Technical colleges and vocational schools need a workstation on which two or three students at a time can learn to program an industrial robot. It is a small six-axis robot arm on a wheeled bench, with the exercises laid out round it and everything it needs on board. The maker sells it to schools from a catalogue.

Three kinds of lesson must be possible without rebuilding: sorting and stacking small blocks, tracing marked paths on a flat and a curved surface, and writing on an A4 sheet. Teachers want to shift the exercises and add their own. Students stand beside the bench, so they must be able to teach points from beyond the arm's reach. Every place where the station is operated needs an emergency stop, and a caught hand must be freed with the drives off.

The station stands indoors and is wheeled between rooms by two people. The room gives single-phase mains and compressed air in a 6 mm tube. Schools already own grippers for the tool face named below.

| Need | Target or limit |
|---|---|
| Yearly volume | 100 |
| Catalogue price | up to 20,000 dollars |
| Floor space, arm parked | 1,550 × 1,050 mm at most |
| Height of bench top | 650 to 850 mm |
| Mass | 250 kg at most |
| Payload | 3 kg, centred up to 80 mm in front of the tool face |
| Reach, shoulder to wrist centre | at least 520 mm |
| Joint speed | 250°/s for axes 1 to 3, 320°/s for 4 and 5, 420°/s for 6 |
| Repeatability | ±0.2 mm |
| Supply | 230 V, 5 kW at most, IEC 60309 32 A inlet |
| Tool face | ISO 9409-1-31.5-4-M5 |

## Design

**The far corner of the sheet**

I start with the A4 sheet, because it needs the most reach. I put the arm near the middle of a deck 1,300 wide and 900 deep, with writing on one side, the curved track on the other and the blocks in front. The sheet's far corner then lies 568 mm from axis 1. With the arm's base and its plugs drawn back to the rear edge and the exercises in the same places, that corner would be about 614 mm away, 46 mm farther, so the middle wins.

The lower arm is 270 long. The forearm is 302 long and sits 70 above the elbow. Reach is 270 + √(70² + 302²) = 580 mm. With a pen pointing down, the wrist stands about 50 above the shoulder, which leaves 578 mm level. That covers the corner; 520 would not, even with the pen's 39 mm offset turned outward.

The deck has to let teachers move things. A drilled steel plate 10 thick would weigh 1.3 × 0.9 × 0.01 × 7,850 = 92 kg, over a third of the allowance, and would fix the positions. I use twelve slotted aluminium planks, 75 × 20, with slots every 37.5 mm. They lie on a welded frame of 35 mm steel tube. Two beams, 110 either side of the middle, run under the arm.

**What full stretch asks of each joint**

I allow 12.5 kg for everything beyond the shoulder: lower arm 6.1, elbow 2.4, forearm 2.3, wrist 1.4, flange and tool 0.3. With 3 kg held 80 mm off the tool face, axis 2 carries 9.81 × (3 × 0.73 + 0.3 × 0.67 + 1.4 × 0.58 + 2.3 × 0.44 + 2.4 × 0.29 + 6.1 × 0.14) = 57 N m.

Planetary gearheads are cheaper, but 3 arc minutes of play at 580 mm is 0.5 mm, more than the repeatability allows. I take strain wave reducers on all six axes. The rated torque is the lesser of the reducer's rating and motor × ratio × 0.75.

| Axis | Motor, ratio | Static need, N m | Rated, N m | Motor speed at target |
|---|---|---|---|---|
| 1 | 200 W, 120 | none | 57 | 5,000 rpm |
| 2 | 400 W, 120 | 57 | 87 | 5,000 |
| 3 | 200 W, 100 | 23 | 31 | 4,170 |
| 4 | 100 W, 50 | 4.7 | 7 | 2,670 |
| 5 | 50 W, 100 | 4.7 | 5.4 | 5,330 |
| 6 | 50 W, 50 | 1.1, load 39 off axis | 3.5 | 3,500 |

Axis 2 is the hard one at speed. At 5,000 rpm, 400 W gives 0.76 N m, or 69 N m at the joint, still above 57. Every motor has a spring-applied brake.

The peak of axis 2, with the shear at the shoulder, tilts the bearing of axis 1 by an estimated 190 N m. The reducer's ordinary crossed-roller bearing takes 156, so axis 1 gets a larger one for 258. Axes 2, 3 and 5 are forks: the reducer carries one side and a thin ball bearing on a hollow steel ring the other.

A motor in line with axis 3 would stand at least 162 out from the arm's middle plane. I put it inside the lower arm, 130 from the elbow, and drive the reducer by a 1:1 toothed belt, which keeps each side within 111. Axis 5 is driven the same way.

**Making seven castings, a hundred times**

Base, swing, lower arm, its support, elbow, forearm and wrist are hollow shapes with accurate seats. If a die costs 15,000 dollars, seven of them add 1,050 dollars to each station in the first year, 5% of the price. I choose sand castings in A356, with 1.1° of draft and 1.5 mm of stock on machined faces. Pilots centre each link on its reducer and a dowel in a slot clocks it. The covers are printed in nylon, which needs no moulds at this volume. Cabinet sheet is cut and folded; doors are punched and louvred. Every cut edge that a hand can reach is broken by about 0.3 mm before painting, because left as cut it would hurt that hand.

**Leads and air past six joints**

Leads outside the arm would be caught by students and by the exercises, so they run inside. At axis 1 they lie flat in a greased trough and roll back over themselves. At axes 2, 3 and 5 they pass through the hollow rings. At axis 4 they pass through a stainless tube with a 13 mm bore, which is why that axis has a frameless motor on a hollow shaft. Air reaches the tool through a ring way between two O-rings in the nose, so axis 6 can turn ±400° without winding up a hose.

**Cabinet and exercises**

A six-axis controller is too much to develop for 100 stations a year, so I buy one. It stands in the right bay. The left bay holds the leakage breaker, contactors, 24 V supply, safety relay and PLC.

Stop buttons sit on the pendant, beside the touch panel and on the left side panel. Each drops two contactors in series, and the brakes fall in. For a caught hand, a key switch picks one axis and a held button lifts only that brake, with the drives off.

The exercises stand 150 above the deck. The writing top is steel so that magnets hold the paper. Sixteen acetal blocks are moved by a 15 mm suction cup, and a sprung pen takes the same M8 thread. The cup pulls about 143 mm² × 0.08 N/mm² = 11 N: plenty for a 28 g block, but the 3 kg rating belongs to the flange.

**Building and servicing it**

The frame is welded and coated, then wired, then decked. Drives 1, 2, 4 and 6 are built on the bench and go in as units; on axes 3 and 5 motor and reducer go in separately. The arm grows from the base outward, with the harness drawn through each joint before the covers close. It bolts down through four M10 screws that a straight key reaches past the swing. Pins or notches at zero reset each axis after a repair. The nose cap's counterbores are 6.2 wide and clear the screw heads by 0.35 mm a side; 5.8 would leave only 0.15. The rear panels come off for the controller's plugs.

**What holds and what doesn't**

- Floor space: met as drawn, 1,375 × 919 with the castors turned outward and the mains plug out; to be measured again with the guard and the moved panel. It rolls on four braked castors, but needs a doorway wider than its 900 mm deck.
- Bench top: met, 750 mm; the exercises stand at 900.
- Mass: met on an estimate of 175 kg without the guard, for which 75 kg are left; to be weighed with it.
- Payload: the rated torques hold it at full stretch on every axis. Axis 5 is the tightest, 4.7 of 5.4 N m. Moving it at speed is to be tested.
- Reach: met, 580 mm. The pen reaches the whole sheet except under the four corner magnets.
- Speed: the ratios give it with every motor below 6,000 rpm; to be tested under full payload.
- Repeatability: to be tested.
- Supply: met. Controller and 24 V supply take about 2.1 kW, through the specified inlet. The air regulator's fitting takes the room's 6 mm tube.
- Tool face: met in hole circle, threads, pin and recess diameter. Screw heads leave 4 mm of the recess for a gripper's spigot, so the schools' grippers are to be tried; if a spigot is longer, the heads must be sunk into the recess's floor.
- Lessons and rearranging: met, with three stands on slots. The model's sheet is only 280 long and must be redrawn at A4's 297, for which the 305 mm top has room.
- Teaching from outside: met. The pendant has 1.6 m of free cable from a clip 0.46 m from axis 1, and the tool tip reaches 0.77 m with the pen.
- Stops and brake release: missed. There is a stop at each operating place, and the brake release on the left side panel only; function to be tested. But the touch panel, the stop beside it and the pendant's resting place lie within the tool's reach. All three must move to the right-hand end of the bench, outside the guard named below, and the pendant's cable clip with them. Their brackets and cables have to be worked out with the guard, and take some of the 175 mm of floor width still free.
- Volume: the processes suit 100 a year.
- Price: not costed; parts and labour have to be added up against the 20,000 dollars. Sand castings, printed covers and the bought controller serve it.

There are some weak spots, and two of them could hurt someone. There is no fence or presence sensor, so running at full speed depends on keeping people back. The deck needs a clear guard whose interlocked door ends full-speed running when it is opened. How to keep the arm inside it, since the tool reaches past the deck's edges, has to be worked out, and it adds mass and cost. The rubber end stops of axis 1 can't absorb a full-speed run: the payload alone brings ½ × 3 × (0.73 × 4.36)² = 15 J to a pad of 1.23 cm³, so the controller must stop the arm first. Axis 1 needs larger buffers that stop the whole loaded arm from full speed without the controller's help; their size has to be worked out, and they may cost some of its turn. I expect small shrinkage voids in the elbow and forearm castings, and inside corners are still sharp. Before release the foundry has to lay out feeders and chills against the voids and cut trial castings open, and the corners need radii in the patterns and cores.

I haven't yet put the guard, the moved touch panel, stop and pendant or the axis 1 buffers into the model that follows. All three hold up its release, because each of them keeps someone from being hurt.

design.py (build123d, millimetres) builds the pieces and their assembly, and ends with product, the parts list, where each made piece names the folder of its shop programs. Its other words: bodies: what moves as one, the first standing still; joins: how the copies of a body hold; joints: a tree, each at 0 in the pose drawn; stops: copies that meet at the end of a range; couples: gears, screws, belts and cables; cables: drawn only; order: each copy with the way it comes from, and how far; show: about six seconds of the product at work; yearly: how many are made in a year; spec: the ratings, loads, sizes and flows of such a product; drives: what moves each axis; tools: tool points with their payload. Part 1 of 6:

FILE: design.py
"""Robot arm training workstation: a six-axis 3 kg arm and three exercise modules on a wheeled bench."""

import math
from collections import namedtuple
from functools import cache

from build123d import *


# ---------------------------------------------------------------- the arm's axes
ARM_Y = 70  # axis 1 stands this far behind the middle of the deck
SHOULDER, LOWER_ARM, ELBOW_RISE, FOREARM, WRIST = 276, 270, 70, 302, 72
POSE = (-2, 0, 31.5, 0, 61, 0)
RANGES = ((-165, 165), (-110, 110), (-110, 70), (-160, 160), (-120, 120), (-400, 400))
SPEEDS = (250, 250, 250, 320, 320, 420)

# ---------------------------------------------------------------- screws; those of the arm, the tool, the hinges and the drawer slides are set with thread lock
PITCH = {3: 0.5, 4: 0.7, 5: 0.8, 6: 1, 8: 1.25, 10: 1.5}
CORE = {3: 2.5, 4: 3.3, 5: 4.2, 6: 5, 8: 6.8, 10: 8.5}
CLEAR = {3: 3.4, 4: 4.5, 5: 5.5, 6: 6.6, 8: 9, 10: 11}
HEAD = {3: 5.5, 4: 7, 5: 8.5, 6: 10, 8: 13, 10: 16}
KEY = {3: 2.5, 4: 3, 5: 4, 6: 5, 8: 6, 10: 8}
SUNK_HEAD = 2.24  # ISO 10642: head diameter over thread diameter
PLAY = 0.04  # off a spigot's diameter
LEAD_IN = 0.5
DRAFT = 1.1  # on all walls that leave the sand
STOCK = 1.5  # on cast faces that are machined

CUT = Mode.SUBTRACT
ORIGIN = [(0, 0)]


# ---------------------------------------------------------------- sketches and features that many pieces share
def outline(*corners):
    """A polygon as a face; a corner (x, y, r) is rounded."""
    points, runs = [Vector(c[0], c[1]) for c in corners], []
    for k, corner in enumerate(corners):
        here = points[k]
        if len(corner) < 3 or not corner[2]:
            runs.append((here,))
            continue
        back, ahead = (points[k - 1] - here).normalized(), (points[(k + 1) % len(points)] - here).normalized()
        half, r = math.acos(back.dot(ahead)) / 2, corner[2]
        runs.append((here + back * (r / math.tan(half)), here + (back + ahead).normalized() * (r / math.sin(half) - r), here + ahead * (r / math.tan(half))))
    edges = []
    for run, following in zip(runs, runs[1:] + runs[:1]):
        if len(run) == 3:
            edges.append(Edge.make_three_point_arc(*run))
        if (run[-1] - following[0]).length > 1e-6:
            edges.append(Edge.make_line(run[-1], following[0]))
    face = Face(Wire(edges))
    return face if face.normal_at().Z > 0 else -face


def oblong(x0, x1, y0, y1, r=0):
    return outline((x0, y0, r), (x1, y0, r), (x1, y1, r), (x0, y1, r))


def square(size, r=0):
    return oblong(-size / 2, size / 2, -size / 2, size / 2, r)


def lozenge(r0, r1, length, x0=0):
    """Two circles on the x axis and their outer tangents."""
    s = (r0 - r1) / length
    c = math.sqrt(1 - s * s)
    a, b, a2, b2 = (x0 + r0 * s, -r0 * c), (x0 + length + r1 * s, -r1 * c), (x0 + r0 * s, r0 * c), (x0 + length + r1 * s, r1 * c)
    return Face(Wire([Edge.make_line(a, b), Edge.make_three_point_arc(b, (x0 + length + r1, 0), b2), Edge.make_line(b2, a2), Edge.make_three_point_arc(a2, (x0 - r0, 0), a)]))


def prism(face, z0, z1, on=Plane.XY, taper=0):
    """The face extruded from z0 to z1 over a plane; with taper it narrows on the way."""
    face = on * face.moved(Location((0, 0, z0)))
    if not taper:
        return Solid.extrude(face, on.z_dir * (z1 - z0))
    return Solid.extrude_taper(face if z1 > z0 else -face, on.z_dir * (z1 - z0), taper)


def rod(d, z0, z1, at=(0, 0), on=Plane.XY):
    return on * Solid.make_cylinder(d / 2, abs(z1 - z0), Plane((*at, min(z0, z1))))


def brick(x0, x1, y0, y1, z0, z1):
    return Solid.make_box(abs(x1 - x0), abs(y1 - y0), abs(z1 - z0), Plane((min(x0, x1), min(y0, y1), min(z0, z1))))


def turned(profile, at=(0, 0), on=Plane.XY):
    """A profile of (diameter, z) corners, revolved."""
    section = Plane.XZ * outline(*[(c[0] / 2, *c[1:]) for c in profile])
    return on * Solid.revolve(section, 360, Axis.Z).moved(Location((*at, 0)))


def circle_of(count, d, start=0, at=(0, 0)):
    return [(at[0] + d / 2 * math.cos(a), at[1] + d / 2 * math.sin(a)) for a in (math.radians(start + 360 * k / count) for k in range(count))]


def grid(xs, ys):
    return [(x, y) for x in xs for y in ys]


def both(value):
    return (-value, value)


def drilled(d, points, z0, z1, on=Plane.XY):
    add([rod(d, z0, z1, p, on) for p in points], mode=CUT)


def tapped(m, points, z0, z1, on=Plane.XY):
    """Blind threads from z0 to z1; the core hole runs on for the tap's lead."""
    run_on = z1 + math.copysign(2.5 * PITCH[m], z1 - z0)
    add([turned([(0, z0), (m, z0), (m, z1), (CORE[m], z1), (CORE[m], run_on), (0, run_on)], p, on) for p in points], mode=CUT)


def countersunk(m, points, z0, z1, on=Plane.XY):
    """Clearance holes from z0 to z1 with a 90 degree seat at z0."""
    seat = z0 + math.copysign((SUNK_HEAD * m - CLEAR[m]) / 2, z1 - z0)
    add([turned([(0, z0), (SUNK_HEAD * m, z0), (CLEAR[m], seat), (CLEAR[m], z1), (0, z1)], p, on) for p in points], mode=CUT)


def bored(d, z0, z1, at=(0, 0), on=Plane.XY):
    """A seat from its mouth z0 to z1, with a lead-in."""
    lead = z0 + math.copysign(LEAD_IN, z1 - z0)
    add(turned([(0, z0), (d + 2 * LEAD_IN, z0), (d, lead), (d, z1), (0, z1)], at, on), mode=CUT)


def rounded_top(solid, r, axis=Axis.Z):
    return solid.fillet(r, solid.faces().sort_by(axis)[-1].edges())


def two_sided(solid):
    """A half that stands on z = 0, and its mirror image."""
    return solid.fuse(solid.mirror(Plane.XY)).clean()


ALONG_X = Plane.YZ  # sketch x, y are the piece's y, z
ALONG_Y = Plane(origin=(0, 0, 0), x_dir=(0, 0, 1), z_dir=(0, 1, 0))  # sketch x, y are the piece's z, x
ACROSS = Plane.XZ  # sketch x, y are the piece's x, z; it rises toward -y


def strip(points, t, radius):
    """The section of a folded sheet: its underside runs through the points, the metal lies to their left; a third number is that bend's own inside radius."""
    p = [Vector(c[0], c[1]) for c in points]
    ways = [(b - a).normalized() for a, b in zip(p, p[1:])]
    lefts = [Vector(-w.Y, w.X) for w in ways]
    under, over = [tuple(p[0])[:2]], [tuple(p[0] + lefts[0] * t)[:2]]
    for k in range(1, len(p) - 1):
        r, up = points[k][2] if len(points[k]) > 2 else radius, ways[k - 1].cross(ways[k]).Z > 0
        mitre = p[k] + (lefts[k - 1] + lefts[k]) * (t / (1 + lefts[k - 1].dot(lefts[k])))
        under.append((p[k].X, p[k].Y, r + t * up))
        over.append((mitre.X, mitre.Y, r + t * (not up)))
    return outline(*under, tuple(p[-1])[:2], tuple(p[-1] + lefts[-1] * t)[:2], *over[::-1])


def folded(points, t, length, radius=None, on=ACROSS):
    return prism(strip(points, t, radius or t), -length / 2, length / 2, on)


def channel(width, flange):
    return [(-width / 2, flange), (-width / 2, 0), (width / 2, 0), (width / 2, flange)]


def tray(width, height, flange, t):
    """A sheet with its four edges folded up."""
    return folded(channel(width, flange), t, height - 4 * t).fuse(folded(channel(height, flange), t, width - 4 * t, on=ALONG_X)).clean()


def slot(length, width, at=(0, 0), angle=0):
    return (Pos(*at) * Rot(0, 0, angle)) * lozenge(width / 2, width / 2, length - width, (width - length) / 2)


# ---------------------------------------------------------------- standard parts
BUTTON = {3: (5.7, 1.65, 2), 4: (7.6, 2.2, 2.5), 5: (9.5, 2.75, 3)}  # ISO 7380: head, height, key
NUT = {4: (7, 3.2), 5: (8, 4.7)}  # ISO 4032: across flats, height
PAN = {2.9: (5.5, 2.4), 4.2: (8, 3.5)}


def hexagon(across):
    return outline(*circle_of(6, across / math.cos(math.pi / 6)))


@cache
def make_screw(standard, m, length):
    tip = [(0, -length), (0.78 * m, -length), (m, 0.11 * m - length)]
    with BuildPart() as p:
        if standard == "ISO4762":
            add(turned([*tip, (m, 0), (HEAD[m], 0), (HEAD[m], 0.9 * m), (HEAD[m] - 0.16 * m, m), (0, m)]))
            add(prism(hexagon(KEY[m]), 0.45 * m, m), mode=CUT)
        elif standard == "ISO7380":
            d, h, key = BUTTON[m]
            add(turned([*tip, (m, 0), (d, 0), (d, 0.15 * h), (0.9 * d, 0.4 * h), (0.7 * d, 0.75 * h), (1.25 * key, h), (0, h)]))
            add(prism(hexagon(key), 0.4 * h, h), mode=CUT)
        elif standard == "ISO10642":
            add(turned([*tip, (m, -0.62 * m), (SUNK_HEAD * m, 0), (0, 0)]))
            add(prism(hexagon(0.65 * m), -0.44 * m, 0), mode=CUT)
        else:
            d, h = PAN[m]
            add(turned([(0, -length), (0.2 * m, -length), (m, 0.8 * m - length), (m, 0), (d, 0), (d, 0.55 * h), (0.65 * d, h), (0, h)]))
            add([brick(-0.25 * d, 0.25 * d, -0.4, 0.4, 0.5 * h, h), brick(-0.4, 0.4, -0.25 * d, 0.25 * d, 0.5 * h, h)], mode=CUT)
    return p.part


def make_nut(m):
    with BuildPart() as p:
        add(prism(hexagon(NUT[m][0]), 0, NUT[m][1]))
        drilled(m, ORIGIN, 0, m)
    return p.part


def make_dowel(d, length):
    with BuildPart() as p:
        add(turned([(0, 0), (0.8 * d, 0), (d, 0.1 * d), (d, length - 0.1 * d), (0.8 * d, length), (0, length)]))
    return p.part


def make_ring(inner, outer, height):
    with BuildPart() as p:
        add(turned([(inner, 0), (outer, 0), (outer, height), (inner, height)]))
    return p.part


def make_bearing_ring(size, outer):
    d, big, width = size
    split = d + 0.32 * (big - d)
    race = lambda at: [(at, 0), (at, 0.3 * width), (at + 0.12 * (big - d), 0.5 * width), (at, 0.7 * width), (at, width)]  # the row of balls
    with BuildPart() as p:
        if outer:
            add(turned([(big, 0, 0.3), (big, width, 0.3), *race(split + 0.3)[::-1]]))
        else:
            add(turned([(d, width), (d, 0), *race(split)]))
    return p.part


def make_o_ring(bore, cord):
    with BuildPart() as p:
        Torus((bore + cord) / 2, cord / 2)
    return p.part


# ================================================================ the drives
# A reducer stands on its output face; z runs toward its input.
Reducer = namedtuple("Reducer", "out nose body flange z1 z2 circle count m out_circle out_count out_m hub centre cup pilot pin pin_r")
SIZE_25 = Reducer(66, 4, 86, 107, 36, 46, 96, 10, 5, 42, 8, 8, 16, 20, 62, 77, 5, 28)  # axis 2; its bearing takes 156 N m of tilt, and shares that with the idle side
HEAVY_25, HEAVY_SEAT = SIZE_25._replace(out=80, body=107), 11  # axis 1: the same gears in a roller row of 85, which takes 258 N m; the flange screws pass its outer ring
SIZE_17 = Reducer(44, 4, 63, 79, 26, 34, 71, 6, 4, 27, 6, 5, 12, 15.99, 41, 54, 4, 17.5)  # axis 3; its middle is the seat of the input shaft's tail bearing, 16 N7
HOLLOW_14 = Reducer(44, 3, 54, 70, 20, 28, 63, 8, 3, 30, 6, 4, 11, 14.1, 35.5, 46, 3, 18)  # axis 4
FLAT_14 = Reducer(36, 4, 50, 66, 11, 19, 58, 6, 3, 22, 6, 3, 7, 0, 33, 0, 3, 14)  # axis 5, with its own input shaft
SIZE_11 = Reducer(30, 3, 42, 58, 14, 20, 52, 4, 3, 13, 6, 3, 6.5, 6, 27, 34, 3, 11.5)  # axis 6
REGISTER = 2  # depth of a reducer's pilot
AIR_ANGLE, AIR_TUBE = 67.5, (2, 3, 42)  # the tool's air passes drive 6 in a tube, by a fifth hole on the reducer's bolt circle
AIR_HOLE = circle_of(1, SIZE_11.circle, -AIR_ANGLE)

# A servo stands on its flange; its shaft points to -z. The collar for the seal and the end thread are made to order.
Servo = namedtuple("Servo", "side corner flange stator brake_d brake encoder_d length pilot circle m collar collar_l shaft shaft_l key key_top end_m rotor socket")
SERVO_200 = Servo(60, 7, 7, 45, 56, 73, 48, 95, 50, 70, 4, 15, 14, 14, 29.5, 5, 9, 5, 31, (0, 35, 45, 55))
SERVO_400 = SERVO_200._replace(stator=61, brake=89, length=111, socket=(0, 36, 98, 108))  # its sockets lie under the arm cover
SERVO_50 = Servo(40, 4, 5, 34, 36, 60, 34, 78, 30, 46, 3, 9, 11.5, 8, 19, 3, 5.2, 3, 19, (-5, 5, 76, 81))  # its sockets lie on its tail
SERVO_PILOT, KEY_ROOM = 2.5, 0.3
SOCKET_GAP = 4  # the two lead sockets lie this far to each side, in a block from x to x and from z to z

B61817, B61810, B61806, B6804, B6802, B688 = (85, 110, 13), (50, 65, 7), (30, 42, 7), (20, 32, 7), (15, 24, 5), (8, 16, 5)
JOURNAL = 0.01  # over a bearing's bore, k5


def flange_holes(r):
    return circle_of(r.count, r.circle, 22.5 * (r.count == 8))


def output_holes(r):
    return circle_of(r.out_count, r.out_circle, 22.5 * (r.out_count == 8))


def output_pin(r):
    return [(0, r.pin_r)]


def output_slot(r, hub):
    """The pilot centres a link on its reducer; a dowel in this slot clocks it and shares the torque."""
    return hub * slot(r.pin + 2, r.pin + PLAY, output_pin(r)[0], 90)


def slot_depth(r):
    return r.pin + 0.5


def clocked(r, hub):
    extrude(output_slot(r, hub), slot_depth(r), dir=-hub.z_dir, mode=CUT)


def servo_holes(s):
    return circle_of(4, s.circle, 45)


def keyway(s, z0, z1):
    return brick(0, s.key_top + KEY_ROOM, -s.key / 2, s.key / 2, z0, z1)


def roller_row(r, grow):
    middle, reach = (r.nose + r.z1) / 2, min(2.5, (r.z1 - r.nose) / 4) + grow
    return [(r.out + grow, middle - reach), (r.out + grow + 2 * reach, middle), (r.out + grow, middle + reach)]


@cache
def make_output_bearing(r):
    """The outer ring of the crossed-roller bearing."""
    with BuildPart() as p:
        add(turned([(r.out + 0.2, r.nose), *roller_row(r, 0.2), (r.out + 0.2, r.z1), (r.body - PLAY, r.z1), (r.body - PLAY, r.nose + LEAD_IN), (r.body - 1, r.nose)]))
        if r == HEAVY_25:
            drilled(CLEAR[r.m], flange_holes(r), r.nose, r.z1)
            drilled(HEAD[r.m] + 0.5, flange_holes(r), r.nose, HEAVY_SEAT)
    return p.part


@cache
def make_circular_spline(r):
    with BuildPart() as p:
        add(rod(r.flange - PLAY, r.z1, r.z2))
        if r.pilot:
            drilled(r.cup + 2, ORIGIN, r.z1, r.z2)
            drilled(r.pilot, ORIGIN, r.z2 - REGISTER, r.z2)
        else:
            add(rod(28, r.z2, r.z2 + 3))
            drilled(r.cup + 2, ORIGIN, r.z1, r.z2 - REGISTER)
            drilled(SERVO_50.collar + 0.1, ORIGIN, r.z1, r.z2 + 3)
        drilled(CLEAR[r.m], flange_holes(r) + AIR_HOLE * (r == SIZE_11), r.z1, r.z2)
    return p.part


@cache
def make_flexspline(r):
    """The cup with the bearing's inner ring, which is the output flange; its teeth are left out"""
    top = r.z2 - REGISTER - 0.5
    with BuildPart() as p:
        add(turned([(r.centre, 0), (r.out - 1, 0), (r.out - PLAY, LEAD_IN), *roller_row(r, -PLAY), (r.out - PLAY, r.z1 - 0.3), (r.cup + 1.6, r.z1 - 0.3), (r.cup + 1.6, top), (r.cup, top), (r.cup, r.hub), (r.centre, r.hub)]))
        if r == SIZE_17:
            add(rod(r.centre + 1, TAIL_BEARING_Z + B688[2], r.hub))
            drilled(B688[1] - 2, ORIGIN, 0, r.hub)
        drilled(r.out_m, output_holes(r), 0, r.hub - 0.5)
        drilled(r.pin, output_pin(r), 0, r.pin)
    return p.part


@cache
def make_keyed_wave_generator(r, s, motor_z):
    shoulder, floor = motor_z - s.collar_l, motor_z - s.shaft_l - 0.5
    with BuildPart() as p:
        add(rod(r.cup - 0.4, r.z1 - 2, min(shoulder, r.z2 - REGISTER - 0.5)))
        add(rod(s.shaft + 9, floor - 0.5 * s.end_m, shoulder))
        drilled(s.shaft, ORIGIN, floor, shoulder)
        drilled(CLEAR[s.end_m], ORIGIN, 0, floor)
        add(keyway(s, floor, shoulder), mode=CUT)
    return p.part


HubKey = namedtuple("HubKey", "width length z floor top")  # DIN 6885 A
KEY_3, KEY_4 = HubKey(4, 10, 23, 3.5, 7.5), HubKey(2, 6, 22.3, 8.7, 10.7)


def keyseat(key):
    return ALONG_X.offset(key.floor) * slot(key.length, key.width, (0, key.z), 90)


def make_key(key):
    with BuildPart() as p:
        add(prism(slot(key.length - 0.1, key.width - 0.02, (0, key.z), 90), key.floor, key.top, ALONG_X))
    return p.part


def make_grease_cap(r):
    """It shuts the output flange's middle, once the wave generator's screw is tight."""
    with BuildPart() as p:
        add(turned([(0, 0.3), (r.centre + 0.9, 0.3), (r.centre + 0.9, 2.3), (r.centre - 0.5, 3.3), (0, 3.3)]))
    return p.part


def make_plain_wave_generator(r, bore, key, nose):
    with BuildPart() as p:
        add(rod(r.cup - 0.4, r.z1 - 3, r.z2 - REGISTER - 0.5))
        add(rod(bore + 8, nose, r.z1))
        drilled(bore, ORIGIN, 0, r.z2)
        add(brick(0, key.top + KEY_ROOM, -key.width / 2, key.width / 2, 0, r.z2), mode=CUT)
    return p.part


INPUT_5_SHOULDER = 22.5


def make_wave_generator_5():
    r, s = FLAT_14, SERVO_50
    tip = INPUT_5_SHOULDER + s.shaft_l - s.collar_l
    with BuildPart() as p:
        add([rod(r.cup - 0.4, r.z1 - 2, r.z2 - REGISTER - 0.5), rod(s.collar, r.z1, INPUT_5_SHOULDER), rod(s.shaft - 0.02, r.z1, tip)])
        add(brick(0, s.key_top, 0.01 - s.key / 2, s.key / 2 - 0.01, INPUT_5_SHOULDER + 0.5, tip - 0.5))
        drilled(s.end_m, ORIGIN, tip - 9, tip)
    return p.part


@cache
def make_servo_stator(s):
    with BuildPart() as p:
        add([prism(square(s.side, s.corner), 0, s.stator), rod(s.pilot - PLAY, -SERVO_PILOT, 0)])
        drilled(HEAD[s.m] + 1, servo_holes(s), s.flange, s.stator)
        add([brick(x - math.copysign(2, x), 2 * x, y - math.copysign(2, y), 2 * y, s.flange, s.stator) for x, y in servo_holes(s)], mode=CUT)
        drilled(CLEAR[s.m], servo_holes(s), 0, s.flange)
        drilled(s.collar + 0.1, ORIGIN, -SERVO_PILOT, s.flange)
        drilled(s.rotor + 1, ORIGIN, s.flange - 1, s.stator)
    return p.part


@cache
def make_servo_rotor(s):
    """Shaft with its key, magnet drum, brake disc and encoder disc."""
    with BuildPart() as p:
        add([rod(s.shaft - 0.02, -s.shaft_l, 0), rod(s.collar, -s.collar_l, s.flange), rod(s.rotor, s.flange - 0.8, s.stator - 0.2), rod(8, 0, s.length - 7)])
        add([rod(s.brake_d - 12, s.stator + 4, s.stator + 7), rod(s.encoder_d - 14, s.length - 10, s.length - 9)])
        add(brick(0, s.key_top, 0.01 - s.key / 2, s.key / 2 - 0.01, 0.5 - s.shaft_l, -s.collar_l - 0.5))
        drilled(s.end_m, ORIGIN, -s.shaft_l, 3 * s.end_m - s.shaft_l)
    return p.part


def socket_block(s, z0, z1):
    """The block of the two lead sockets, if it stands on this length of the servo."""
    return [brick(*s.socket[:2], -2 * SOCKET_GAP, 2 * SOCKET_GAP, *s.socket[2:])] * (z0 <= s.socket[2] < z1)


@cache
def make_servo_brake(s):
    with BuildPart() as p:
        add([rod(s.brake_d, s.stator, s.brake), *socket_block(s, s.stator, s.brake)])
        drilled(8.1, ORIGIN, s.stator, s.brake)
        drilled(s.brake_d - 10, ORIGIN, s.stator + 3.8, s.stator + 7.2)
    return p.part


@cache
def make_servo_encoder(s):
    with BuildPart() as p:
        add([rounded_top(rod(s.encoder_d, s.brake, s.length), 3), *socket_block(s, s.brake, s.length)])
        drilled(s.encoder_d - 6, ORIGIN, s.brake, s.length - 3)
    return p.part


# ---- motor adapters of axes 1, 2 and 6, in the reducer's coordinates
ADAPTER_D, ADAPTER_SEAT, ADAPTER_FACE, ADAPTER_PILOT = SIZE_25.flange, 55, 58, 86
LIP_SEAL, INPUT_SEAL, ROLL_SEAL, WRIST_SEAL = (15, 26, 6), (17, 24, 5), (20, 28, 4), (9, 16, 4)
O_RING_25, O_RING_17, O_RING_14, O_RING_11 = (82, 1.5), (57, 1.5), (50, 1.5), (37, 1.5)
GROOVE_W, GROOVE_DEPTH = 2, 1.15
WRIST_ADAPTER_FACE = 28


def o_ring_groove(ring, z):
    middle = ring[0] + ring[1]
    add(turned([(middle - GROOVE_W, z - 1), (middle + GROOVE_W, z - 1), (middle + GROOVE_W, z + GROOVE_DEPTH), (middle - GROOVE_W, z + GROOVE_DEPTH)]) - rod(200, z - 2, z), mode=CUT)


def seal_z(r):
    """Each input has a lip seal just behind the wave generator."""
    return r.z2 - REGISTER + LEAD_IN


def make_lip_seal(size):
    return make_ring(size[0] - 0.3, size[1] + 0.3, size[2])


def spigot(d, z0, z1):
    """The corners of a pilot from its free end z0 to its root z1."""
    return [(d - PLAY - 2 * LEAD_IN, z0), (d - PLAY, z0 + math.copysign(LEAD_IN, z1 - z0)), (d - PLAY, z1)]


def recess(d, z0, z1):
    """The corners of a seat from its mouth z0 to its floor z1."""
    return [(d + 2 * LEAD_IN, z0), (d, z0 + math.copysign(LEAD_IN, z1 - z0)), (d, z1)]


ADAPTER_OUTSIDE = [*spigot(SIZE_25.pilot, SIZE_25.z2 - REGISTER + 0.2, SIZE_25.z2), (ADAPTER_D, SIZE_25.z2), (ADAPTER_D, ADAPTER_SEAT), *spigot(ADAPTER_PILOT, ADAPTER_FACE, ADAPTER_SEAT)[::-1]]
ADAPTER_INSIDE = [*recess(LIP_SEAL[1], ADAPTER_OUTSIDE[0][1], seal_z(SIZE_25) + LIP_SEAL[2]), (20, seal_z(SIZE_25) + LIP_SEAL[2]), (20, ADAPTER_FACE - 3), *recess(SERVO_200.pilot, ADAPTER_FACE, ADAPTER_FACE - 3)[::-1]]


def make_motor_adapter():
    r, s = SIZE_25, SERVO_200
    with BuildPart() as p:
        add(turned(ADAPTER_OUTSIDE + ADAPTER_INSIDE[::-1]))
        o_ring_groove(O_RING_25, r.z2)
        drilled(CLEAR[r.m], flange_holes(r), r.z2, ADAPTER_SEAT)
        tapped(s.m, servo_holes(s), ADAPTER_FACE, ADAPTER_FACE - 6.5)
    return p.part


WRIST_ADAPTER_OUTSIDE = [*spigot(SIZE_11.pilot, SIZE_11.z2 - REGISTER + 0.2, SIZE_11.z2), (SIZE_11.flange - PLAY, SIZE_11.z2), *spigot(SIZE_11.flange, WRIST_ADAPTER_FACE, SIZE_11.z2 + 1)[1::-1]]
WRIST_ADAPTER_INSIDE = [*recess(WRIST_SEAL[1], WRIST_ADAPTER_OUTSIDE[0][1], seal_z(SIZE_11) + WRIST_SEAL[2]), (12, seal_z(SIZE_11) + WRIST_SEAL[2]), (12, WRIST_ADAPTER_FACE - 3),
                        *recess(SERVO_50.pilot, WRIST_ADAPTER_FACE, WRIST_ADAPTER_FACE - 3)[::-1]]


def make_wrist_adapter():
    r, s = SIZE_11, SERVO_50
    with BuildPart() as p:
        add(turned(WRIST_ADAPTER_OUTSIDE + WRIST_ADAPTER_INSIDE[::-1]))
        o_ring_groove(O_RING_11, r.z2)
        drilled(CLEAR[r.m], flange_holes(r) + AIR_HOLE, r.z2, WRIST_ADAPTER_FACE)
        drilled(s.m, servo_holes(s)[::2], r.z2, WRIST_ADAPTER_FACE)
    return p.part


# ---- input of axis 3, in the reducer's coordinates
# One bearing lies next to the belt and locates the shaft; the other lies 33 further on, in the reducer's output flange
INPUT_BEARING_Z, TAIL_BEARING_Z, INPUT_COVER_T, INPUT_PULLEY_Z = 39, 6, 9, 44
INPUT_TIP = INPUT_PULLEY_Z + SERVO_200.shaft_l - SERVO_200.collar_l
INPUT_COVER_OUTSIDE = [*spigot(SIZE_17.pilot, SIZE_17.z2 - REGISTER + 0.2, SIZE_17.z2), (SIZE_17.flange, SIZE_17.z2), (SIZE_17.flange, SIZE_17.z2 + INPUT_COVER_T), (32, SIZE_17.z2 + INPUT_COVER_T), (32, INPUT_PULLEY_Z + 1.5), (31, INPUT_PULLEY_Z + 2)]
INPUT_COVER_INSIDE = [*recess(B6802[1] + PLAY, INPUT_COVER_OUTSIDE[0][1], INPUT_PULLEY_Z), (21, INPUT_PULLEY_Z), (21, INPUT_PULLEY_Z + 2)]
INPUT_SEAT_D, INPUT_COLLAR_Z = 12, SIZE_17.z2 - REGISTER - 0.5
INPUT_SHAFT = [(B688[0] - 1, TAIL_BEARING_Z - 1), (B688[0] - 0.01, TAIL_BEARING_Z - LEAD_IN), (B688[0] - 0.01, SIZE_17.hub + 3), (INPUT_SEAT_D - 1, SIZE_17.hub + 3), (INPUT_SEAT_D - PLAY, SIZE_17.hub + 4),
               (INPUT_SEAT_D - PLAY, INPUT_COLLAR_Z), (INPUT_SEAL[0] - 1, INPUT_COLLAR_Z), (INPUT_SEAL[0], INPUT_COLLAR_Z + 1), (INPUT_SEAL[0], INPUT_BEARING_Z), (B6802[0] + JOURNAL, INPUT_BEARING_Z),
               (B6802[0] + JOURNAL, INPUT_PULLEY_Z - 0.8), (SERVO_200.shaft - 0.02, INPUT_PULLEY_Z - 0.3), (SERVO_200.shaft - 0.02, INPUT_TIP - LEAD_IN), (SERVO_200.shaft - 1, INPUT_TIP)]
PULLEY_KEY, INPUT_THREAD = HubKey(SERVO_200.key, 12, INPUT_PULLEY_Z + 7.5, 4, SERVO_200.key_top), 10


def make_input_cover():
    r = SIZE_17
    with BuildPart() as p:
        add(turned(INPUT_COVER_OUTSIDE + INPUT_COVER_INSIDE[::-1]))
        o_ring_groove(O_RING_17, r.z2)
        drilled(CLEAR[r.m], flange_holes(r), r.z2, r.z2 + INPUT_COVER_T)
    return p.part


def make_input_shaft():
    with BuildPart() as p:
        add(turned([(0, INPUT_SHAFT[0][1]), *INPUT_SHAFT, (0, INPUT_TIP)]))
        for key in (KEY_3, PULLEY_KEY):
            extrude(keyseat(key), key.width, dir=(1, 0, 0), mode=CUT)
        tapped(SERVO_200.end_m, ORIGIN, INPUT_TIP, INPUT_TIP - INPUT_THREAD)
    return p.part


THRUST_RING = (15, 38, 3)


def make_thrust_ring():
    """It spreads the output screws of axis 3 over the casting, so that they take 9 kN each."""
    with BuildPart() as p:
        add(make_ring(*THRUST_RING))
        drilled(CLEAR[SIZE_17.out_m], output_holes(SIZE_17), 0, THRUST_RING[2])
    return p.part


# ---- belt stages of axes 3 and 5, 1:1
Pulley = namedtuple("Pulley", "teeth tip root depth crest hub hub_l flange flange_t length servo centres belt_w belt_t")
PULLEY_5M = Pulley(20, 30.7, 1.56, 2.16, 0.48, 17.8, 4, 35, 1.5, 16, SERVO_200, 130, 9, 1.7)  # HTD 360-5M-9
PULLEY_3M = Pulley(24, 22.2, 0.91, 1.28, 0.3, 26, 0, 26, 1, 8, SERVO_50, 114, 6, 1.2)  # HTD 300-3M-6
CAP_T, GROOVE_FLARE = 1.5, 7  # the grooves are those of JB/T 7512.2 for HTD belts: a round root, flanks that flare, and a radius at each crest


def pulley_outside(w):
    hub = [(w.hub, 0), (w.hub, w.hub_l)] if w.hub_l else []
    return [*hub, (w.flange, w.hub_l), (w.flange, w.hub_l + w.flange_t), (w.tip, w.hub_l + w.flange_t), (w.tip, w.length)]


def pulley_inside(w):
    return [(w.servo.shaft + 0.5, 0), (w.servo.shaft, 0.25), (w.servo.shaft, w.length)]


def groove_flank(w):
    """Half of the groove on the x axis: its bottom, the ends of the flank, and the middle and end of the crest's radius."""
    along = Vector(1, 0).rotate(Axis.Z, GROOVE_FLARE)
    across, bottom = Vector(-along.Y, along.X), Vector(w.tip / 2 - w.depth, 0)
    foot = bottom + Vector(w.root, 0) + across * w.root
    off = foot.dot(across) + w.crest
    centre = across * off + along * math.sqrt((w.tip / 2 - w.crest) ** 2 - off ** 2)
    return bottom, foot, centre - across * w.crest, centre + (centre.normalized() - across).normalized() * w.crest, centre.normalized() * (w.tip / 2)


def toothed_section(w):
    bottom, *upper = groove_flank(w)
    lower, pitch = [Vector(v.X, -v.Y) for v in upper], 360 / w.teeth
    tooth = [Edge.make_three_point_arc(*lower[:0:-1]), Edge.make_line(lower[1], lower[0]), Edge.make_three_point_arc(lower[0], bottom, upper[0]), Edge.make_line(*upper[:2]), Edge.make_three_point_arc(*upper[1:]),
             Edge.make_three_point_arc(upper[-1], Vector(w.tip / 2, 0).rotate(Axis.Z, pitch / 2), lower[-1].rotate(Axis.Z, pitch))]
    return Face(Wire([edge.rotate(Axis.Z, pitch * k) for k in range(w.teeth) for edge in tooth]))


def pulley(w):
    with BuildPart() as p:
        add(turned([(0, 0), *pulley_outside(w)[:-2], (0, w.hub_l + w.flange_t)]))
        add(prism(toothed_section(w), w.hub_l + w.flange_t, w.length))
        add(turned([(0, 0), *pulley_inside(w), (0, w.length)]), mode=CUT)
        add(keyway(w.servo, 0, w.length), mode=CUT)  # DIN 6885
    return p.part


def make_elbow_pulley():
    return pulley(PULLEY_5M)


def make_wrist_pulley():
    return pulley(PULLEY_3M)


def make_elbow_pulley_cap():
    return make_ring(CLEAR[SERVO_200.end_m], PULLEY_5M.flange, CAP_T)


def make_wrist_pulley_cap():
    return make_ring(CLEAR[SERVO_50.end_m], PULLEY_3M.flange, CAP_T)


def make_belt(w):
    """It lies on the tips of the pulleys' teeth; its own teeth are left out"""
    z = (w.hub_l + w.flange_t + w.length - w.belt_w) / 2
    with BuildPart() as p:
        add(prism(lozenge(w.tip / 2 + w.belt_t, w.tip / 2 + w.belt_t, w.centres), z, z + w.belt_w))
        add(prism(lozenge(w.tip / 2, w.tip / 2, w.centres), z, z + w.belt_w), mode=CUT)
    return p.part


MotorPlate = namedtuple("MotorPlate", "length width t slots m servo")
ELBOW_PLATE = MotorPlate(100, 68, 4, grid(both(42), both(24)), 4, SERVO_200)
WRIST_PLATE = MotorPlate(64, 48, 3, grid(both(26.5), both(9)), 3, SERVO_50)
BELT_TAKE_UP = 3


def motor_plate(plate):
    s = plate.servo
    with BuildPart() as p:
        add(prism(oblong(-plate.length / 2, plate.length / 2, -plate.width / 2, plate.width / 2, 4), 0, plate.t))
        drilled(s.pilot + 0.2, ORIGIN, 0, plate.t)
        drilled(s.m, servo_holes(s), 0, plate.t)
        add([prism(slot(CLEAR[plate.m] + BELT_TAKE_UP, CLEAR[plate.m], at), 0, plate.t) for at in plate.slots], mode=CUT)
    return p.part


def make_elbow_motor_plate():
    return motor_plate(ELBOW_PLATE)


def make_wrist_motor_plate():
    return motor_plate(WRIST_PLATE)


# ---- the hollow drive of axis 4, in the reducer's coordinates
CARTRIDGE_D, CARTRIDGE_SEAT, CARTRIDGE_END = 56, 34, 68
STATOR_D, STATOR_Z, STATOR_L, MAGNET_D, MAGNET_BORE = 50, 40, 18, 33, 22
FRONT_BEARING_Z, REAR_BEARING_Z, SHIELD_Z, SHIELD_END = 31.5, 64, 63, 73
BRAKE_L, ENCODER_L = 14, 8
LEAD_HOLE, LEAD_CIRCLE, LEAD_ANGLE = 4.5, 43, 30
LEAD_WAY = circle_of(1, LEAD_CIRCLE, LEAD_ANGLE)  # the stator's wires run in a sleeve to the socket on the drive's rear
BRAKE_HOLES, SHIELD_PRESS = circle_of(3, 42, 90), 0.09
CARTRIDGE_OUTSIDE = [*spigot(HOLLOW_14.pilot, HOLLOW_14.z2 - REGISTER + 0.2, HOLLOW_14.z2), (HOLLOW_14.flange, HOLLOW_14.z2), (HOLLOW_14.flange, CARTRIDGE_SEAT), *spigot(CARTRIDGE_D, CARTRIDGE_SEAT + 15, CARTRIDGE_SEAT)[:0:-1],
                     (CARTRIDGE_D - 0.4, CARTRIDGE_SEAT + 15), (CARTRIDGE_D - 0.4, CARTRIDGE_END)]  # relieved where the end shield swells it
CARTRIDGE_INSIDE = [*recess(ROLL_SEAL[1], CARTRIDGE_OUTSIDE[0][1], seal_z(HOLLOW_14) + ROLL_SEAL[2]), (26, seal_z(HOLLOW_14) + ROLL_SEAL[2]), (26, FRONT_BEARING_Z), *recess(B6804[1] + PLAY, FRONT_BEARING_Z + B6804[2], FRONT_BEARING_Z)[::-1],
                    (46, FRONT_BEARING_Z + B6804[2]), (46, STATOR_Z), *recess(STATOR_D, CARTRIDGE_END, STATOR_Z)[::-1]]
SHIELD_OUTSIDE = [(STATOR_D - 1, SHIELD_Z), (STATOR_D + SHIELD_PRESS, SHIELD_Z + 1), (STATOR_D + SHIELD_PRESS, CARTRIDGE_END), (CARTRIDGE_D - 1, CARTRIDGE_END), (CARTRIDGE_D - 1, SHIELD_END)]
SHIELD_INSIDE = [*recess(B6804[1] + PLAY, SHIELD_Z, REAR_BEARING_Z + B6804[2] + 0.3), (28, REAR_BEARING_Z + B6804[2] + 0.3), (28, SHIELD_END)]
ROTOR_END = SHIELD_END + BRAKE_L + ENCODER_L - 1
ROTOR_HUBS, ROTOR_BORE, ROTOR_JOURNAL = 19.7, 15, B6804[0] + JOURNAL
# A V-ring V-14A on the cable tube keeps the grease out of the rotor. It is fitted 4.5 wide, and its lip runs on a ground ring that shuts the keyway and the hub's joint
V_RING_W, SEAL_RING_D, SEAL_RING_T, SEAL_RING_PILOT = 4.5, 27, 1.5, 1.5
SEAL_FACE_Z = HOLLOW_14.hub + V_RING_W
GENERATOR_Z = SEAL_FACE_Z + SEAL_RING_T
ROTOR_NOSE = GENERATOR_Z + SEAL_RING_PILOT
ROTOR_OUTSIDE = [(19, ROTOR_NOSE), (ROTOR_HUBS - PLAY, ROTOR_NOSE + LEAD_IN), (ROTOR_HUBS - PLAY, seal_z(HOLLOW_14) - 1), (ROTOR_JOURNAL, seal_z(HOLLOW_14)), (ROTOR_JOURNAL, FRONT_BEARING_Z + B6804[2]), (23.5, FRONT_BEARING_Z + B6804[2]), (23.5, STATOR_Z + 1),
                 (MAGNET_BORE - 0.04, STATOR_Z + 1), (MAGNET_BORE - 0.04, REAR_BEARING_Z), (ROTOR_JOURNAL, REAR_BEARING_Z), (ROTOR_JOURNAL, SHIELD_END), (ROTOR_HUBS - PLAY, SHIELD_END + 0.5), (ROTOR_HUBS - PLAY, ROTOR_END - 1), (19, ROTOR_END)]
GUIDE_Z, GUIDE_T, GUIDE_L, UNIT_BORE, TUBE_BUSH = SHIELD_END + BRAKE_L + ENCODER_L, 5, 6, 25, (14.06, 16, 6)
GUIDE_OUTSIDE = [(UNIT_BORE - 0.5, GUIDE_Z - 0.8), (UNIT_BORE - PLAY, GUIDE_Z - 0.6), (UNIT_BORE - PLAY, GUIDE_Z), (STATOR_D, GUIDE_Z), (STATOR_D, GUIDE_Z + GUIDE_T), (22, GUIDE_Z + GUIDE_T), (22, GUIDE_Z + GUIDE_L)]
GUIDE_INSIDE = [(TUBE_BUSH[1], GUIDE_OUTSIDE[0][1]), *recess(TUBE_BUSH[1], GUIDE_Z + GUIDE_L, GUIDE_Z)[1::-1]]
CABLE_TUBE = (13, 14, GUIDE_Z + GUIDE_L + 1)


def make_roll_cartridge():
    r = HOLLOW_14
    with BuildPart() as p:
        add(turned(CARTRIDGE_OUTSIDE + CARTRIDGE_INSIDE[::-1]))
        o_ring_groove(O_RING_14, r.z2)
        drilled(CLEAR[r.m], flange_holes(r), r.z2, CARTRIDGE_SEAT)
    return p.part


def make_end_shield():
    with BuildPart() as p:
        add(turned(SHIELD_OUTSIDE + SHIELD_INSIDE[::-1]))
        drilled(3, BRAKE_HOLES, SHIELD_Z, SHIELD_END)
        drilled(LEAD_HOLE, LEAD_WAY, SHIELD_Z, SHIELD_END)
    return p.part


def make_rotor_shaft():
    with BuildPart() as p:
        add(turned([(ROTOR_BORE, ROTOR_OUTSIDE[0][1]), *ROTOR_OUTSIDE, (ROTOR_BORE, ROTOR_END)]))
        extrude(keyseat(KEY_4), KEY_4.width, dir=(1, 0, 0), mode=CUT)
    return p.part


def seal_ring_outside(stock=0):
    return [(SEAL_RING_D, SEAL_FACE_Z - stock), (SEAL_RING_D, GENERATOR_Z), (ROTOR_HUBS - PLAY, GENERATOR_Z), (ROTOR_HUBS - PLAY, ROTOR_NOSE - 0.3), (ROTOR_HUBS - PLAY - 0.6, ROTOR_NOSE)]


def make_seal_ring():
    with BuildPart() as p:
        add(turned([(ROTOR_BORE, SEAL_FACE_Z), *seal_ring_outside(), (ROTOR_BORE, ROTOR_NOSE)]))
    return p.part


def make_v_ring():
    """As fitted: the lip, 5.5 high when free, is bent back."""
    with BuildPart() as p:
        add(turned([(13.8, 0), (19.5, 0), (19.5, 2.1), (15.6, 2.7), (20.6, V_RING_W - 0.5), (20, V_RING_W + 0.15), (13.8, 3.4)]))
    return p.part


def make_cable_tube():
    """It turns with the forearm and keeps the harness off the rotor; its far end runs in the guide's bush."""
    return make_ring(*CABLE_TUBE)


ENCODER_SOCKET, ENCODER_SOCKET_H, SOCKET_HOLE = (-13, 13), 10, 10
# Motor, brake and earth end in a socket on the guide, inside the cartridge's outline, so that the drive goes in as a unit and is plugged; x runs outward through the lead's hole
ROLL_SOCKET, ROLL_SOCKET_H, ROLL_PLUG_END, ROLL_EAR_T, ROLL_EAR_CIRCLE, ROLL_EAR_ANGLE = (LEAD_CIRCLE / 2 - 4, LEAD_CIRCLE / 2 + 4, -6, 6), 10, 19, 3.5, 39, 32
ROLL_EAR = circle_of(1, ROLL_EAR_CIRCLE, ROLL_EAR_ANGLE)
LEAD_SLEEVE = (3.4, 4.4, GUIDE_Z + GUIDE_T - STATOR_Z - STATOR_L)


def roll_plug_nose(grow):
    """One corner is cut off, as the key."""
    x0, x1, y0, y1 = (edge + side * (1.5 - grow) for edge, side in zip(ROLL_SOCKET, (1, -1, 1, -1)))
    return prism(outline((x0, y0), (x1, y0), (x1, y1 - 2), (x1 - 2, y1), (x0, y1)), 4 - grow, ROLL_SOCKET_H)


def make_roll_socket():
    x0, x1, y0, y1 = ROLL_SOCKET
    (x, y), = ROLL_EAR
    with BuildPart() as p:
        add([prism(oblong(*ROLL_SOCKET, 0.5), 0, ROLL_SOCKET_H), prism(oblong(x - 3.5, x + 5, y1 - 3, y + 3.5, 3), 0, ROLL_EAR_T)])
        add(prism(outline((y0, 5), (y0 - 0.7, 5), (y0, 8)), x0 + 2, x1 - 2, ALONG_X))
        add(roll_plug_nose(0.1), mode=CUT)
        drilled(CLEAR[3], ROLL_EAR, 0, ROLL_EAR_T)
    return p.part


def make_roll_plug():
    x0, x1, y0, _ = ROLL_SOCKET
    top = ROLL_PLUG_END
    with BuildPart() as p:
        add([prism(oblong(*ROLL_SOCKET, 0.5), ROLL_SOCKET_H, top), roll_plug_nose(0)])
        add(prism(outline((y0, top), (y0 - 1.8, top), (y0 - 1.8, 2.5), (y0 - 0.9, 2.5), (y0 - 0.2, 4.9), (y0 - 0.8, 4.9), (y0 - 0.8, top - 2), (y0, top - 2)), x0 + 2, x1 - 2, ALONG_X))
    return p.part


HARNESS_BUSH = (11, 16, 1.5, 6)  # bore, collar, its thickness, length


def make_harness_bush():
    """It rounds a mouth of the cable tube."""
    bore, collar, t, length = HARNESS_BUSH
    with BuildPart() as p:
        add(turned([(bore, -length), (CABLE_TUBE[0] - 0.6, -length), (CABLE_TUBE[0] + 0.04, 1 - length), (CABLE_TUBE[0] + 0.04, 0), (collar, 0), (collar, t), (bore, t, t)]))
    return p.part


def make_tube_guide():
    with BuildPart() as p:
        add(turned(GUIDE_OUTSIDE + GUIDE_INSIDE[::-1]))
        for d, holes in ((CLEAR[3], BRAKE_HOLES), (LEAD_HOLE, LEAD_WAY), (SOCKET_HOLE, [ENCODER_SOCKET]), (3, circle_of(1, ROLL_EAR_CIRCLE, LEAD_ANGLE + ROLL_EAR_ANGLE))):
            drilled(d, holes, GUIDE_Z, GUIDE_Z + GUIDE_T)
    return p.part


def make_ring_unit(length, disc, socket=0):
    """The fixed half of the ring brake or ring encoder, round a disc of that diameter."""
    with BuildPart() as p:
        add([rod(STATOR_D, 0, length), prism(Pos(*ENCODER_SOCKET) * square(7, 1), 0, length + socket)])
        drilled(UNIT_BORE, ORIGIN, 0, length)
        drilled(LEAD_HOLE, LEAD_WAY, 0, length)
        drilled(disc + 1, ORIGIN, 2.7, 5.3)
        drilled(CLEAR[3], BRAKE_HOLES, 0, length)
    return p.part


def make_ring_disc(disc):
    with BuildPart() as p:
        add([rod(disc, 3, 5), rod(24, 1, 6.5)])
        drilled(ROTOR_HUBS, ORIGIN, 0, 8)
    return p.part


# ---- hollow rings that carry the idle side of each fork; they stand on their flange
IdleRing = namedtuple("IdleRing", "bearing bore flange t length circle count pilot", defaults=[0])
SHOULDER_RING = IdleRing(B61817, 78, 104, 4, 26, 95, 6, ADAPTER_PILOT)  # its pilot is bored in line with that of drive 2
CATCH_HOLE, CATCH_HOLE_Z, CATCH_HOLE_ANGLES = 4, 23, range(30, 360, 60)  # beyond the bearing, for the harness guide
ELBOW_RING = IdleRing(B61810, 42, 72, 4, 14, 62, 6)
WRIST_RING = IdleRing(B61806, 22, 52, 3, 18, 42, 4)


def idle_outside(ring):
    pilot = spigot(ring.pilot, -REGISTER, 0) if ring.pilot else []
    return [*pilot, (ring.flange - PLAY - 1, 0), (ring.flange - PLAY, LEAD_IN), (ring.flange - PLAY, ring.t), (ring.bearing[0] - 0.02, ring.t), (ring.bearing[0] - 0.02, ring.length - LEAD_IN), (ring.bearing[0] - 1, ring.length)]


def idle_inside(ring):
    back = idle_outside(ring)[0][1]
    return [(ring.bore + 2, back), (ring.bore, back + 1), (ring.bore, ring.length - 1), (ring.bore + 2, ring.length)]


def idle_holes(ring):
    return circle_of(ring.count, ring.circle, 45 * (ring.count == 4))


def idle_ring(ring, sunk):
    with BuildPart() as p:
        add(turned(idle_outside(ring) + idle_inside(ring)[::-1]))
        if sunk:
            countersunk(3, idle_holes(ring), ring.t, 0)
        else:
            drilled(CLEAR[3], idle_holes(ring), 0, ring.t)
    return p.part


def radial(angle, z):
    """A plane on the z axis that faces outward."""
    return Plane(Rot(0, 0, angle) * Pos(0, 0, z) * Rot(0, 90, 0))


def make_shoulder_ring():
    with BuildPart() as p:
        add(idle_ring(SHOULDER_RING, True))
        for angle in CATCH_HOLE_ANGLES:
            drilled(CATCH_HOLE, ORIGIN, 0, SHOULDER_RING.flange / 2, radial(angle, CATCH_HOLE_Z))
    return p.part


def make_elbow_ring():
    return idle_ring(ELBOW_RING, True)


def make_wrist_ring():
    return idle_ring(WRIST_RING, False)


# ================================================================ the arm
# Each casting is its skin less its cores, machined where it fits. Walls
WALL, COVER_WALL, PILOT = 5, 2.5, 2.5  # PILOT: how deep a reducer's output flange sits
COVER_HOLE, COVER_SINK, NECK_BLEND = 3.8, 6.6, 6
COVER_PLAY, CAST_PLAY = 0.3, 1  # between a printed cover and a milled or a cast face
ZERO_PIN, SMALL_ZERO_PIN, ZERO_DEPTH = 5, 3, 5  # with axis 1, 2, 3 or 5 at zero a pin passes two holes; axes 4 and 6 have two notches for a blade

# A tie goes round a band of leads, whose middle lies `stand` over the wall; its mount has one screw beside the band, which
# comes from outside where no driver gets in; a saddle has it under the band. z rises from the wall, and x runs along the band
Tie = namedtuple("Tie", "plane width height stand wall outside m saddle", defaults=[3, False])
TIE_FOOT = 4


def tie_hole(tie):
    return [(7, 0) if tie.saddle else (0, tie.width / 2 + 6)]

def tie_screwed(tie):
    if tie.outside:
        countersunk(tie.m, tie_hole(tie), -tie.wall, 0.5, tie.plane)
    else:
        drilled(tie.m, tie_hole(tie), 0, -tie.wall, tie.plane)


def drafted(face, half, on=Plane.XY):
    """A body that narrows to both sides of its parting plane."""
    return on * two_sided(prism(face, 0, half, taper=DRAFT))


def cored(skin, cores):
    add(skin)
    for core in cores:
        add(core, mode=CUT)


def softened(solid, edges, r):
    return solid.fillet(r, list(edges))


def with_neck(half, d, end, root):
    """Both halves of a body, with a round neck along x blended into it."""
    half = half.fuse(rod(d, end, root, on=ALONG_X).split(Plane.XY, Keep.TOP)).clean()
    on_neck = lambda p: abs(math.hypot(p.Y, p.Z) - d / 2) < 0.01 and abs(p.X - end) > 1 and p.Z > 0.01
    return two_sided(softened(half, (e for e in half.edges() if all(on_neck(e.position_at(t)) for t in (0.2, 0.5, 0.8))), NECK_BLEND))


# ---- foot and adapter plate
FOOT, FOOT_T, FOOT_CORNER, FOOT_SINK, FOOT_SEAT = 190, 16, 10, 14, 9
FOOT_BOLTS, FOOT_SCREWS, FOOT_PINS = grid(both(84), both(84)), circle_of(4, 150, 45), [(0, -75), (10, 75)]  # a straight key passes the swing's disc to the bolts
PLATE, PLATE_T, PLATE_Y, PLATE_SEAT, PIN_SLOT = 270, 12, 75, 5.5, (10, 6.1)
BOLT_SINK, BOLT_SEAT, PLATE_SINK = 18, 14, 11
PLATE_SCREWS = grid(both(118), (-93.75, 18.75, 93.75))


def foot_slot():
    """One pin locates the arm; the second clocks it in a slot."""
    return slot(*PIN_SLOT, FOOT_PINS[1], 90)


def make_foot():
    with BuildPart() as p:
        add(prism(square(FOOT, FOOT_CORNER), 0, FOOT_T))
        drilled(CLEAR[10], FOOT_BOLTS, 0, FOOT_T)
        drilled(CLEAR[8], FOOT_SCREWS, 0, FOOT_T)
        drilled(FOOT_SINK, FOOT_SCREWS, 0, FOOT_SEAT)
        drilled(BOLT_SINK, FOOT_BOLTS, BOLT_SEAT, FOOT_T)
        drilled(6, FOOT_PINS[:1], 0, FOOT_T)
        add(prism(foot_slot(), 0, FOOT_T), mode=CUT)
    return p.part


def under_arm(points):
    return [(y, ARM_Y - PLATE_Y - x) for x, y in points]


def pin_slot():
    return slot(*PIN_SLOT, under_arm(FOOT_PINS)[1])


def plate_outline():
    return square(PLATE, 3)


def make_adapter_plate():
    with BuildPart() as p:
        add(prism(plate_outline(), 0, PLATE_T))
        drilled(10, under_arm(FOOT_BOLTS), 0, PLATE_T)
        drilled(6, under_arm(FOOT_PINS)[:1], 0, PLATE_T)
        add(prism(pin_slot(), 0, PLATE_T), mode=CUT)
        drilled(CLEAR[6], PLATE_SCREWS, 0, PLATE_T)
        drilled(PLATE_SINK, PLATE_SCREWS, PLATE_SEAT, PLATE_T)
    return p.part


# ---- base: x forward, z up from the underside of the foot
COLUMN_D0, COLUMN_D1, COLUMN_TOP = 178, 188, 158
BOX_END, BOX_HALF, BOX_CORNER, BOX_TOP = -187, 65, 14, 130
LID_T, LID_RIDGE, LID_SLOPE, LID_EDGE = 20, -155, 19, 7  # the lid falls to the rear, so that the lower arm meets its stop first
OUTPUT_1, BASE_FLOOR, BASE_HUB, BASE_CENTRE, SCREW_RING = 65, 56, 92, 6.6, 17
HUB_1, ZERO_1 = Plane.XY.offset(OUTPUT_1), (-101, 0)
PLUG_Z, PLUG_WINDOW = 74, (46, 46)
PLUG_PLATE_HOLES = grid(both(50), both(48))
LID_SCREW, LID_HOLE, LID_CAP, LID_CAP_AT = (-170, 125), 3.2, 16, (-141, 35)
# The stop of axis 1: a rib under the swing meets a pad on each side of the base's lug, flat, two degrees past the range
STOP_1_ANGLE, RIB_T, RIB_END, RIB_Z, SWING_PAD = 13, 10, 85, 138, (11, 19, 6)
LUG_TIP, LUG_ROOT, LUG_END, SHELF_Z = 74, 92, 108, 124
# The harness of axis 1 lies flat in a greased trough, and rolls back over itself to the swing
CHAMBER_Z, TROUGH_IN, TROUGH_OUT, TROUGH_WALL, TROUGH_TOP, TROUGH_GAP = OUTPUT_1 + 2, 110, 168, 1.2, 123, 46  # it is open at the rear, where it passes the shelf and the leads come in
TROUGH_R, TROUGH_FLOOR, LOOP_START = (TROUGH_IN + TROUGH_OUT) / 4, CHAMBER_Z + TROUGH_WALL, 228
TROUGH_SCREW = circle_of(1, 132, 115)
BASE_TIE = Tie(Plane(Rot(0, 0, LOOP_START) * Pos(TROUGH_R, 0, TROUGH_FLOOR) * Rot(0, 0, 90)), 24.4, 7, 9.5, TROUGH_FLOOR - BASE_FLOOR - 4, False, saddle=True)
BASE_EARTH, EARTH_BOSS_Z, EARTH_LAND, EARTH_LAND_Z = (-128, -52), 108, 12, 120  # the land is milled and stays bare


def column(grow=0, z0=FOOT_T - STOCK, z1=COLUMN_TOP):
    d = lambda z: COLUMN_D0 + (COLUMN_D1 - COLUMN_D0) * (z - FOOT_T) / (COLUMN_TOP - FOOT_T) + 2 * grow
    return turned([(0, z0), (d(z0), z0), (d(z1), z1), (0, z1)])


def stop_lug():
    angle = math.radians(STOP_1_ANGLE)
    tip, root = (x * math.tan(angle) - (RIB_T / 2 + SWING_PAD[2]) / math.cos(angle) for x in (LUG_TIP, LUG_ROOT))
    return prism(outline((-LUG_TIP, tip), (-LUG_ROOT, root), (-LUG_END, root, 6), (-LUG_END, -root, 6), (-LUG_ROOT, -root), (-LUG_TIP, -tip)), SHELF_Z, COLUMN_TOP)


@cache
def base_skin():
    return column().fuse(prism(oblong(BOX_END - STOCK, 0, -BOX_HALF, BOX_HALF, BOX_CORNER), FOOT_T - STOCK, BOX_TOP), stop_lug()).clean()


@cache
def base_cores():
    bosses = [prism(lozenge(r, r, 12, math.hypot(*at)), 0, top).rotate(Axis.Z, math.degrees(math.atan2(at[1], at[0]))) for holes, r, top in ((FOOT_SCREWS, 8.5, 39), (FOOT_PINS, 7, 31)) for at in holes]
    below = column(-WALL, FOOT_T - STOCK - 1, BASE_FLOOR + 4).cut(*bosses, rod(BASE_HUB, BASE_FLOOR - STOCK, 80))
    shelf = prism(oblong(-LUG_END, -50, -45, 45), SHELF_Z, BOX_TOP).cut(rod(2 * LUG_TIP, 0, COLUMN_TOP))  # it spreads the blow on the lug along the wall
    chamber = column(-WALL - 1, CHAMBER_Z, COLUMN_TOP + 1).cut(rod(BASE_HUB, 0, OUTPUT_1 + 4), stop_lug(), shelf)
    box = prism(oblong(BOX_END + 6, -60, WALL - BOX_HALF, BOX_HALF - WALL, BOX_CORNER - WALL), FOOT_T + WALL, BOX_TOP + 1).cut(column(0.5, 0, 200), stop_lug(), shelf, *[rod(14, BOX_END, BOX_END + 11, (y, PLUG_Z + z), ALONG_X) for y, z in PLUG_PLATE_HOLES])
    box = box.cut(prism(slot(26, EARTH_LAND + 4, (BASE_EARTH[0], BASE_EARTH[1] - 5), 90), EARTH_BOSS_Z, EARTH_LAND_Z + STOCK))
    passage = prism(oblong(-42, 42, OUTPUT_1 + 5, SHELF_Z, 8), -110, -66, ALONG_X)
    window = prism(oblong(-PLUG_WINDOW[0], PLUG_WINDOW[0], PLUG_Z - PLUG_WINDOW[1], PLUG_Z + PLUG_WINDOW[1], 8), BOX_END - 3, BOX_END + 14, ALONG_X)
    return below, chamber.fuse(passage, box, window, rod(HEAVY_25.out - 2 * STOCK, OUTPUT_1 + STOCK, OUTPUT_1 + 5)).clean()


def make_base():
    r = HEAVY_25
    with BuildPart() as p:
        cored(base_skin(), base_cores())
        add([brick(-200, 100, -100, 100, 0, FOOT_T), brick(-200, BOX_END, -100, 100, 0, 200)], mode=CUT)
        drilled(BASE_HUB + 2, ORIGIN, OUTPUT_1 + PILOT, OUTPUT_1 + 6)
        bored(r.out, OUTPUT_1 + PILOT, OUTPUT_1)
        clocked(r, HUB_1)
        add(turned([(r.out_circle + side * SCREW_RING, z) for side, z in ((-1, BASE_FLOOR - 3), (1, BASE_FLOOR - 3), (1, BASE_FLOOR), (-1, BASE_FLOOR))]), mode=CUT)
        drilled(CLEAR[r.out_m], output_holes(r), BASE_FLOOR - STOCK, OUTPUT_1)
        drilled(BASE_CENTRE, ORIGIN, BASE_FLOOR - STOCK, OUTPUT_1)
        drilled(ZERO_PIN, [ZERO_1], COLUMN_TOP, COLUMN_TOP - 2 * ZERO_DEPTH)
        tie_screwed(BASE_TIE)
        drilled(3, TROUGH_SCREW, BASE_FLOOR, CHAMBER_Z)
        drilled(EARTH_LAND, [BASE_EARTH], EARTH_LAND_Z, BOX_TOP)
        drilled(4, [BASE_EARTH], EARTH_BOSS_Z, EARTH_LAND_Z)
        tapped(8, FOOT_SCREWS, FOOT_T, FOOT_T + 16)
        drilled(6, FOOT_PINS, FOOT_T, FOOT_T + 10)
        tapped(4, [(y, PLUG_Z + z) for y, z in PLUG_PLATE_HOLES], BOX_END, BOX_END + 7.5, ALONG_X)
        for side in both(1):
            drilled(LID_HOLE, [LID_SCREW], side * BOX_HALF, side * (BOX_HALF - WALL), ACROSS)
    return p.part


def lid_body(inset, front):
    top, fall = BOX_TOP + LID_T - inset, 40 * math.tan(math.radians(LID_SLOPE))
    side = outline((0, BOX_TOP), (0, top), (LID_RIDGE, top, 20 - inset), (LID_RIDGE - 40, top - fall), (LID_RIDGE - 40, BOX_TOP))
    body = prism(oblong(BOX_END + inset, front, inset - BOX_HALF, BOX_HALF - inset, BOX_CORNER - inset), BOX_TOP, top + 1).intersect(prism(side, -100, 100, ACROSS)).solids()[0]
    return softened(body, (e for e in body.edges() if e.bounding_box().min.Z > BOX_TOP + 1 and (abs(e.center().Y) > 1 or e.center().X < BOX_END + 5 or e.center().X > front - 1)), LID_EDGE - inset)


def make_base_lid():
    inner = BOX_HALF - WALL
    with BuildPart() as p:
        add(lid_body(0, -40))
        add(lid_body(COVER_WALL, -45).cut(column(CAST_PLAY + COVER_WALL, 100, 170), *[brick(LID_SCREW[0] - 4.5, LID_SCREW[0] + 8, side * (inner - 8), side * BOX_HALF, 0, 170) for side in both(1)]), mode=CUT)
        add([brick(LID_SCREW[0] - 4.5, LID_SCREW[0] + 8, side * (inner - 8), side * (inner - COVER_PLAY), LID_SCREW[1] - 5, BOX_TOP) for side in both(1)])
        add([column(CAST_PLAY, 100, 170), prism(oblong(-LUG_END - CAST_PLAY, -50, -11.5, 11.5, 6), 100, 170)], mode=CUT)
        drilled(2.4, [LID_SCREW], -BOX_HALF, BOX_HALF, ACROSS)
        drilled(LID_CAP, [LID_CAP_AT], BOX_TOP, BOX_TOP + LID_T)
    return p.part
